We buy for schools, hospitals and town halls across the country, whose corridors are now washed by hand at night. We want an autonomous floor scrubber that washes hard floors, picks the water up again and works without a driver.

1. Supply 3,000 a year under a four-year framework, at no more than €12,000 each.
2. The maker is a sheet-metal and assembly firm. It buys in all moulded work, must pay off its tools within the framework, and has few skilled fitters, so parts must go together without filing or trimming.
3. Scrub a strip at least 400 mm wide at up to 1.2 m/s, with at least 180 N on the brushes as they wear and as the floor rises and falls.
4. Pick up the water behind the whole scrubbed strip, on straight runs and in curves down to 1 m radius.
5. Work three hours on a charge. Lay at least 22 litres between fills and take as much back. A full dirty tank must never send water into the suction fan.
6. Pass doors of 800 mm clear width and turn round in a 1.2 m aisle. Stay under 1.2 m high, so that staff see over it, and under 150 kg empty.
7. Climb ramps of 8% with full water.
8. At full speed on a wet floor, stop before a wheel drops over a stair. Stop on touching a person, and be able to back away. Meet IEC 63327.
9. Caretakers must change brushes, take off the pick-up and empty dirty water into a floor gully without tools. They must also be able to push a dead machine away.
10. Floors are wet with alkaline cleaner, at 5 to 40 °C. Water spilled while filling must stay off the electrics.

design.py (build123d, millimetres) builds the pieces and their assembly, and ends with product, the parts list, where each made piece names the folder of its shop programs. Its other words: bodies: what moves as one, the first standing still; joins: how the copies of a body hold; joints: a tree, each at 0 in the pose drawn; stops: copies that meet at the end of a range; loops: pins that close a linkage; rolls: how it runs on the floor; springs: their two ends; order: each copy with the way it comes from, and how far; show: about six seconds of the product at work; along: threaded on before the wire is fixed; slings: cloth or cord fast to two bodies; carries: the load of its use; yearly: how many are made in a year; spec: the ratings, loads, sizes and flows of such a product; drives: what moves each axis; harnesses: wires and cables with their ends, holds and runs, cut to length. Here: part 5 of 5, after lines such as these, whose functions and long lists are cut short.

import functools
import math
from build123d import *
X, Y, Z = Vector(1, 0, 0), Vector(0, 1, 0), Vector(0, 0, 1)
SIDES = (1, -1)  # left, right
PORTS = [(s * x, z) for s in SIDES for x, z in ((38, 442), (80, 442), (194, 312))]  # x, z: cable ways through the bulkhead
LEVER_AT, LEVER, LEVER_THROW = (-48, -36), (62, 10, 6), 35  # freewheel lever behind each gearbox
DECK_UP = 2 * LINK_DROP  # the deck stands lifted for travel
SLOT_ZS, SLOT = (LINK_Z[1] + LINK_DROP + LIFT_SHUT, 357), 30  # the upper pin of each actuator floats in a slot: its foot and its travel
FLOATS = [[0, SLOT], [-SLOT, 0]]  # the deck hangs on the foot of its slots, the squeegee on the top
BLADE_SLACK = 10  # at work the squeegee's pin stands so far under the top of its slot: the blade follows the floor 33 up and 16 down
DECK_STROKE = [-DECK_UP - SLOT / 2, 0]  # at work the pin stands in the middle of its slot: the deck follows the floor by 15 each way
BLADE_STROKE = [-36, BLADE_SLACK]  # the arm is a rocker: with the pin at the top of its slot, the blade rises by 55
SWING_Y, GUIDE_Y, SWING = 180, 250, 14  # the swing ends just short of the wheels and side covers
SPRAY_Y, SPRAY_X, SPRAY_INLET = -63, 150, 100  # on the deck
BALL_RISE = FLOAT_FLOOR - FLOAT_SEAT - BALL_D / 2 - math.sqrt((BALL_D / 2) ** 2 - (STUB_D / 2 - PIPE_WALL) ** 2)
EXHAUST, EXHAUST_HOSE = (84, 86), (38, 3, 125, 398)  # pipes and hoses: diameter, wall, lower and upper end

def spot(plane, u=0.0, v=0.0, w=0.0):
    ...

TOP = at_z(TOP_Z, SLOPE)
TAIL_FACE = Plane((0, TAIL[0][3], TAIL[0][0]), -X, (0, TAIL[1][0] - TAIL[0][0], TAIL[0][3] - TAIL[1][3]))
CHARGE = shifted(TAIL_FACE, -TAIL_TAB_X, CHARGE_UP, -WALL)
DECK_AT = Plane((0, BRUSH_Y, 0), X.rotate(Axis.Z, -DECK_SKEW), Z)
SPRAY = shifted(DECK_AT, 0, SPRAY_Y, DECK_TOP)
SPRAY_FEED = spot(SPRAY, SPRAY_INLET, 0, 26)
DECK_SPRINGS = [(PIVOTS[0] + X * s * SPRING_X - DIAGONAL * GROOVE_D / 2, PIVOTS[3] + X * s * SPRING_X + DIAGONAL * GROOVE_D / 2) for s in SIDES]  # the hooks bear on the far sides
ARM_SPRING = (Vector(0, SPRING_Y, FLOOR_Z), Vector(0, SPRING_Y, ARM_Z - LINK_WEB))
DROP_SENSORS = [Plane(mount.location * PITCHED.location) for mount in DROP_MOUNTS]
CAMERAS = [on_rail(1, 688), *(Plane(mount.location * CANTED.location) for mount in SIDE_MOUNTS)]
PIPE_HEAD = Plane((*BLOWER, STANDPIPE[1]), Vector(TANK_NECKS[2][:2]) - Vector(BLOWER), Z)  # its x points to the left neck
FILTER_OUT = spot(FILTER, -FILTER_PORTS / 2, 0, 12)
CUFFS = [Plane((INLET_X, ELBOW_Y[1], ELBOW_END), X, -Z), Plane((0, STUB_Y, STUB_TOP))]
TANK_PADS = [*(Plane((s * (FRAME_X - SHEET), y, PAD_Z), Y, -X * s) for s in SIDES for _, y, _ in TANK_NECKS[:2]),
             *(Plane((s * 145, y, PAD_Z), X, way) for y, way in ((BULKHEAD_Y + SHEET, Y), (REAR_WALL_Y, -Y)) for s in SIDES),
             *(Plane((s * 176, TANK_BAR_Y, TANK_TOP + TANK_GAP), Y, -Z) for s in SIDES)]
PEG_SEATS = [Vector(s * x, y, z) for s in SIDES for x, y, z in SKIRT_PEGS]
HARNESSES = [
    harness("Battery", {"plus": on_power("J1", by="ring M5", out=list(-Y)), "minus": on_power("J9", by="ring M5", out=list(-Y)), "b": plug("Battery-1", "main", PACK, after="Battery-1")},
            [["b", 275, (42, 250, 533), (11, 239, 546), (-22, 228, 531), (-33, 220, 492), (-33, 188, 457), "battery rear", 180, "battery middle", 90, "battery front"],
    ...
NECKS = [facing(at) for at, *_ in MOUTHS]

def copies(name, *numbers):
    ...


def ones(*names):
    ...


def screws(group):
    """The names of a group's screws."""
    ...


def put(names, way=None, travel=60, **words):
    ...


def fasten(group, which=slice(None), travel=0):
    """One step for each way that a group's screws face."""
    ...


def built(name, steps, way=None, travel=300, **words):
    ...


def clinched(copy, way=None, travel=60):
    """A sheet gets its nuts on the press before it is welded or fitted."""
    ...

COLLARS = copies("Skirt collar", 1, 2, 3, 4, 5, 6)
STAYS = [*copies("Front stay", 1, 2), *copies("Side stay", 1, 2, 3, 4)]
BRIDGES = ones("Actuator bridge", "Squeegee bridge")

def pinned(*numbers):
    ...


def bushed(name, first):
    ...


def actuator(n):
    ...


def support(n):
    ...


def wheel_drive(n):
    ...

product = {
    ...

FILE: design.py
    "stops": [
        *({"joint": "squeegee swing", "at": s * SWING, "between": ["Squeegee carrier-1", "Swing screw-2"]} for s in SIDES),
        *({"joint": f"{name} float.slide", "at": at, "between": [f"Actuator pin-{n}", f"Slotted lug-{2 * n}"]} for n, name in ((1, "deck"), (2, "squeegee")) for at in FLOATS[n - 1]),
        *({"joint": f"{side} freewheel", "at": at, "between": [f"Freewheel lever-{n}", f"Wheel motor-{n}"]} for n, side in ((1, "left"), (2, "right")) for at in (0, LEVER_THROW)),
        *({"joint": "float", "at": at, "between": ones("Float ball", "Float valve")} for at in (0, BALL_RISE)),
    ],
    "springs": [*({"copy": f"Deck spring-{n}", "from": ["frame", list(start)], "to": ["deck", list(end)]} for n, (start, end) in enumerate(DECK_SPRINGS, 1)),
                {"copy": "Squeegee spring-1", "from": ["frame", list(ARM_SPRING[0])], "to": ["squeegee arm", list(ARM_SPRING[1])]}],
    "slings": [[strap, "frame", "lid"] for strap in copies("Check strap", 1, 2)],
    "rolls": {"along": list(-Y), "wheels": [["left wheel", "Tyre-1"], ["right wheel", "Tyre-2"], ["caster wheel", "Caster wheel-1"]]},
    "drives": [
        *({"joint": f"{side} wheel", "by": [f"Wheel motor-{n}", f"Wheel motor output-{n}"], "rated": 14, "peak": 36, "speed": 690, "brake": True} for n, side in ((1, "left"), (2, "right"))),
        *({"joint": f"{side} brush", "by": [f"Brush motor-{n}", f"Brush motor shaft-{n}"], "rated": 4.7, "peak": 10, "speed": 1620} for n, side in ((1, "left"), (2, "right"))),
        # The actuators have no brake, and hold by their self-locking screws
        *({"joint": joint, "by": [f"Actuator-{n}", f"Actuator rod-{n}"], "rated": 750, "peak": 900, "speed": 12, "brake": True} for n, joint in ((1, "deck lift"), (2, "squeegee lift"))),
    ],
    "harnesses": HARNESSES,
    "order": [
        put("Chassis-1"),
        put([*copies("Window mask", 1, 2), *copies("Wheel bracket", 1, 2), "Caster bracket-1", *copies("Link hanger", 1, 2), *copies("Clevis lug", 1, 2)], -Z),
        put([*copies("Wheel gusset", 1, 2, 3, 4), *STAYS], -Z, 160), put("Guard rail-1", -Z),
        put(copies("Pedestal wall", 1, 2), Z), put("Cross plate-1", Z), put(copies("Skirt tab", 1, 2), Y), *clinched("Floor plate-1", Z), put("Battery fence-1", Z),
        *(step for n in (1, 2) for step in built(f"bridge {n}", [put(BRIDGES[n - 1]), put(copies("Slotted lug", 2 * n - 1, 2 * n), -Z, 170)], Z)),
        *built("squeegee lift", [*bushed("Squeegee arm-1", 9), put(copies("Slide washer", 1, 2), -Z), put("Squeegee carrier-1", -Z), put(copies("Thrust washer", 1, 2), -Z),
                                 put(copies("Swing screw", 1, 2), -Z), put(copies("Lock nut", 1, 2), Z), *support(1), *support(2), *actuator(2), *pinned(6), put("Squeegee spring-1", Z)], -Z, 400),
        put("Hose grommet-1", path=[[0, 0, 10], [35, 55, 0], [0, 0, 200]]), put(f"Cable grommet-{len(PORTS) + 1}", Z, 200),
        *pinned(5, 8), *wheel_drive(1), *wheel_drive(2), put("Water filter-1", -Z), *fasten("filter"),
        put(ones("Caster plate", "Caster fork", "Caster wheel"), -Z), *(put(screws("caster")[k:k + 2], path=[[0, 0, -22], [s * 30, 0, 0], [0, 0, -120]]) for k, s in zip((0, 2), SIDES)),
        *(put(copies("Caster nut", n, n + 2), path=[[0, 0, 14], [0, -ahead, 0], [0, 0, -160]]) for n, ahead in ((1, 120), (2, 40))),
        *built("deck", [*clinched("Deck plate-1"), put(copies("Deck lug", 1, 2), Z), put("Splash skirt-1", Z, 180), put(COLLARS, Z), *fasten("splash skirt"), put("Spray bar-1", Z), *fasten("spray bar"),
                        *built("lower link", bushed("Deck link-1", 1), Z), *built("upper link", bushed("Deck link-2", 5), Z), *actuator(1), *pinned(3, 4), put("Pin clip-10", -Y, 14),
                        put("Deck spring-1", X), put("Deck spring-2", -X),
                        *(put([f"Brush motor-{n}", f"Brush motor shaft-{n}"], Z) for n in (1, 2)), *fasten("brush motors"), put(copies("Key", 5, 6), DECK_AT.x_dir, 15),
                        *(step for n in (1, 2) for step in built(f"brush hub {n}", [put(f"Brush hub-{n}"), put([*copies("Drive dowel", 2 * n - 1, 2 * n), *copies("Magnet", 2 * n - 1, 2 * n)], -Z)], -Z)),
                        put(copies("End washer", 3, 4), -Z), *fasten("hubs")], -Z, 400),
        put("Link pin-1", path=[[-100, 0, 0], [0, 0, -200]]), *pinned(1, 7), put(copies("Pin clip", 2, 9), -Y, 14), put(copies("Peg grommet", *range(1, len(PEG_SEATS) + 1)), Z, 20),
        put("Lidar-1", path=[[0, 0, -12], [0, -150, 0]]), *fasten("lidar"), put("Range sensor-1", path=[[0, 12, 0], [0, 0, -150]]), *fasten("ranger"),
        put(ones("Pump", "Solenoid valve"), Z, 250), *fasten("pump"), *fasten("valve"),
        put("Charge socket-1", CHARGE.z_dir), put("Socket ring-1", -CHARGE.z_dir, 22),
        *built("upper frame", [*clinched("Bulkhead-1"), put(copies("Standoff", *range(1, 13)), Y), *clinched("Shelf-1", Y), *clinched("Rear wall-1", Y), put(copies("Handle pad", 1, 2), Y),
                               *clinched("Left frame-1", X), *clinched("Right frame-1", -X), put(copies("Cable grommet", *range(1, len(PORTS) + 1)), -Y), put(copies("Rubber buffer", 1, 2, 3), -Z),
                               *built("blower", [put("Blower-1"), put("Blower gasket-1", Z), put("Exhaust hose-1", -Z), put("Exhaust clip-1", -Z, 300)], -Z), *fasten("blower")], Z, 400),
        *fasten("upper frame"),
        put([*ones("Power board", "Control board", "Computer"), *copies("Servo drive", 1, 2)], -Y), *fasten("boards"), *fasten("servos"), *fasten("computer"),
        *built("camera rail", [put("Camera rail-1"), put("Depth camera-1", CAMERAS[0].z_dir), put(ones("Front camera", "Speaker"), -Y), *fasten("front sensors")], -Y), *fasten("camera rail"),
        *(step for n, s in zip((1, 2), SIDES) for step in built(f"side camera {n}", [put(f"Camera angle-{n}"), put(f"Depth camera-{n + 1}", CAMERAS[n].z_dir), *fasten("side cameras", slice(2 * n - 2, 2 * n), 60)], X * s)),
        *fasten("camera angles"),
        *(step for n in (1, 2) for step in built(f"drop sensor {n}", [put(f"Drop bracket-{n}"), put(f"Drop sensor-{n}", DROP_SENSORS[n - 1].z_dir), *fasten("drop sensors", slice(2 * n - 2, 2 * n))], -Y)),
        *fasten("drop brackets"), put(copies("Level sensor", 1, 2), X), *(put(copies(name, 1, 2, 3, 4), X) for name in ("Sensor spring", "Sensor screw")),
        put("Tank mat-1", Z, 600), *(put(copies("Tank pad", n + 1, n + 2), TANK_PADS[n].z_dir, 20) for n in (0, 2, 4, 6)),
        *built("clean tank", [put("Clean tank-1"), put("Feed pipe-1", -Z)], Z, 900),
        *built("recovery tank", [put("Recovery tank-1"), put(ones("Standpipe", "Drain spigot"), -Z, 400), put("Pipe flange-1", -Z),
                                 *built("float valve", [put("Return bend-1"), put("Offset bend-1", -Z), put(ones("Float valve", "Float ball"), -Z)], path=[[0, 0, 17], list(PIPE_HEAD.x_dir * 26), [0, 0, 250]])], Z, 700),
        *built("tank bar", [*clinched("Tank bar-1"), put(copies("Tank pad", 9, 10), -Z)], Z, 150), *fasten("tank bar"), put("Inlet grommet-1", Y),
        *built("front", [put("Front shell-1"), *built("recess", [put("Camera recess-1"), put("Camera window-1", -Y), put("Oblique window-1", Y)], Y), put("Visor-1", path=[[0, 0.8, 15], [0, 0, 120]])], -Y),
        put(copies("Sill sleeve", 1, 2, 3, 4), -Z, 10), *fasten("sill"),
        *built("rear", [put("Rear panel-1"), put(ones("Screen", "Stop button", "Key switch", "Hose clip", "Elbow grommet", "Tail seal"), Y), put(copies("Switch ring", 1, 2), -Y), *fasten("hose clip")], Y),
        *built("left side", [put("Left panel-1"), put("Left window-1", -X)], X), *built("right side", [put("Right panel-1"), put("Right window-1", X)], -X),
        *(put(copies(name, n, n + 1, n + 2), X * s) for name in ("Front sleeve", "Rear sleeve") for n, s in zip((1, 4), SIDES)), *fasten("panels"),
        put(ones("Handle", "Suction elbow"), Y, 200), *fasten("handle"),
        put("Hose clamp-1", path=[[0, 70, 0], [0, 0, 30], [0, 200, 0]]), put("Drain hose-1", in_place="threaded"), put("Drain plug-1", Z, 25),
        put("Battery-1", Y, 300), *built("hold-down", [put("Battery strap-1"), put("Battery pad-1", -Z)], path=[[0, 0, 95], [0, 6, 0], [0, 2, 55], [0, 150, 0]]), put(screws("battery"), path=[[0, 0, 190], [0, 150, 0]]),
        put("Battery stop-1", Y), *fasten("battery stop"), put("Tail cover-1", TAIL_FACE.z_dir, 200), *fasten("tail"), put("Socket cap-1", CHARGE.z_dir),
        *built("collar", [put("Collar-1"), put("Well seal-1", Z, 150), put("Visor seal-1", -Z), put("Spill hose-1", -Z), put("Spill clip-1", -Z, 800)], Z, 900), *fasten("collar"),
        put(ones("Debris basket", "Filler cap"), Z, 350), put(copies("Tank cover", 1, 2), Z, 150),
        *built("check straps", [put(copies("Check strap", 1, 2)), *(put(names, path=[list(-TOP.z_dir * 20), [0, 60, 0]]) for names in (copies("Large washer", 1, 2), screws("checks above")))], Z),
        *(put(names, path=[[0, 0, 18], [25, 0, 0], [0, 0, 150]]) for names in (copies("Large washer", 3, 4), screws("checks below"))),
        *built("lid", [put("Lid pan-1"), put("Lid grip-1", -Y), *clinched("Hinge plate-1", Z), *clinched("Hinge plate-2", Z),
                       *(put([f"Hinge base-{n}", f"Hinge leaf-{n}"], -Z) for n in (1, 2)), *fasten("lid leaves"), put("Lid dome-1", Z), *fasten("lid")], TOP.z_dir),
        *fasten("hinges"),
        *built("nose", [put("Nose-1"), put("Bumper switch-1", -Y, 200), put("Bumper-1", -Y, 200)], -Y), *fasten("nose"),
        *(put([f"Brush-{n}", f"Brush keeper-{n}"], path=[[0, 0, 2 - DECK_UP], [s * 400, 0, 0]]) for n, s in zip((1, 2), SIDES)),
        *(put(f"{side} skirt-1", path=[[0, 0, 9], [s * 320, 0, 0]]) for side, s in zip(("Left", "Right"), SIDES)),
        *built("squeegee", [put("Squeegee beam-1"), put("Rear blade-1", Y), put("Rear strap-1", Y), *fasten("rear strap"), put("Front blade-1", -Y), put("Front strap-1", -Y), *fasten("front strap"),
                            *(put(copies(name, 1, 2), Z) for name in ("Wall roller", "Roller washer", "Roller screw"))], Y),
        put(copies("Star knob", 1, 2), Z), put("Hose cuff-1", -Z), put("Hose cuff-2", Z),
    ],
    "show": [
        {"move": {"deck lift": 0, "deck float.slide": 0, "squeegee lift": BLADE_STROKE[0], "squeegee float.slide": 0}, "seconds": 0.5},
        {"move": {"deck lift": -DECK_UP, "deck float.slide": 0, "squeegee lift": 0, "squeegee float.slide": 0}, "seconds": 1.2},
        {"move": {"deck lift": DECK_STROKE[0], "deck float.slide": SLOT / 2, "squeegee lift": BLADE_SLACK, "squeegee float.slide": -BLADE_SLACK}, "seconds": 0.3},
        {"move": {"roll": 350, "left brush": 1080, "right brush": 1080, "squeegee swing": 12}, "seconds": 1.5, "steady": True},
        {"move": {"roll": 700, "left brush": 2160, "right brush": 2160, "squeegee swing": -12}, "seconds": 1.5, "steady": True},
        {"move": {"deck lift": 0, "deck float.slide": 0, "squeegee lift": BLADE_STROKE[0], "squeegee float.slide": 0, "squeegee swing": 0, "lid": 80}, "seconds": 1.5},
    ],
    "carries": [{"on": ["Clean tank-1"], "newtons": 290}],
    "spec": {"size": [700, 901, 1084], "grams": 120000, "volts": 24, "watts": 640, "run_hours": 3,
             "flows": [{"of": "water", "bar": 0.05, "in": list(spot(NECKS[0], w=-15)), "out": list(FILTER_OUT - Z * 3), "bore": 4},
                       {"of": "water", "bar": 1, "in": list(SPRAY_FEED - Z * 3), "out": list(spot(SPRAY, 20 - SPRAY_X, 0, -5)), "bore": 2.5},
                       {"of": "air", "bar": 0.12, "in": list(spot(CUFFS[0], w=-10)), "out": [*EXHAUST, EXHAUST_HOSE[2] + 5], "open": {"float": 0}, "shut": {"float": BALL_RISE}, "bore": 8}]},
}
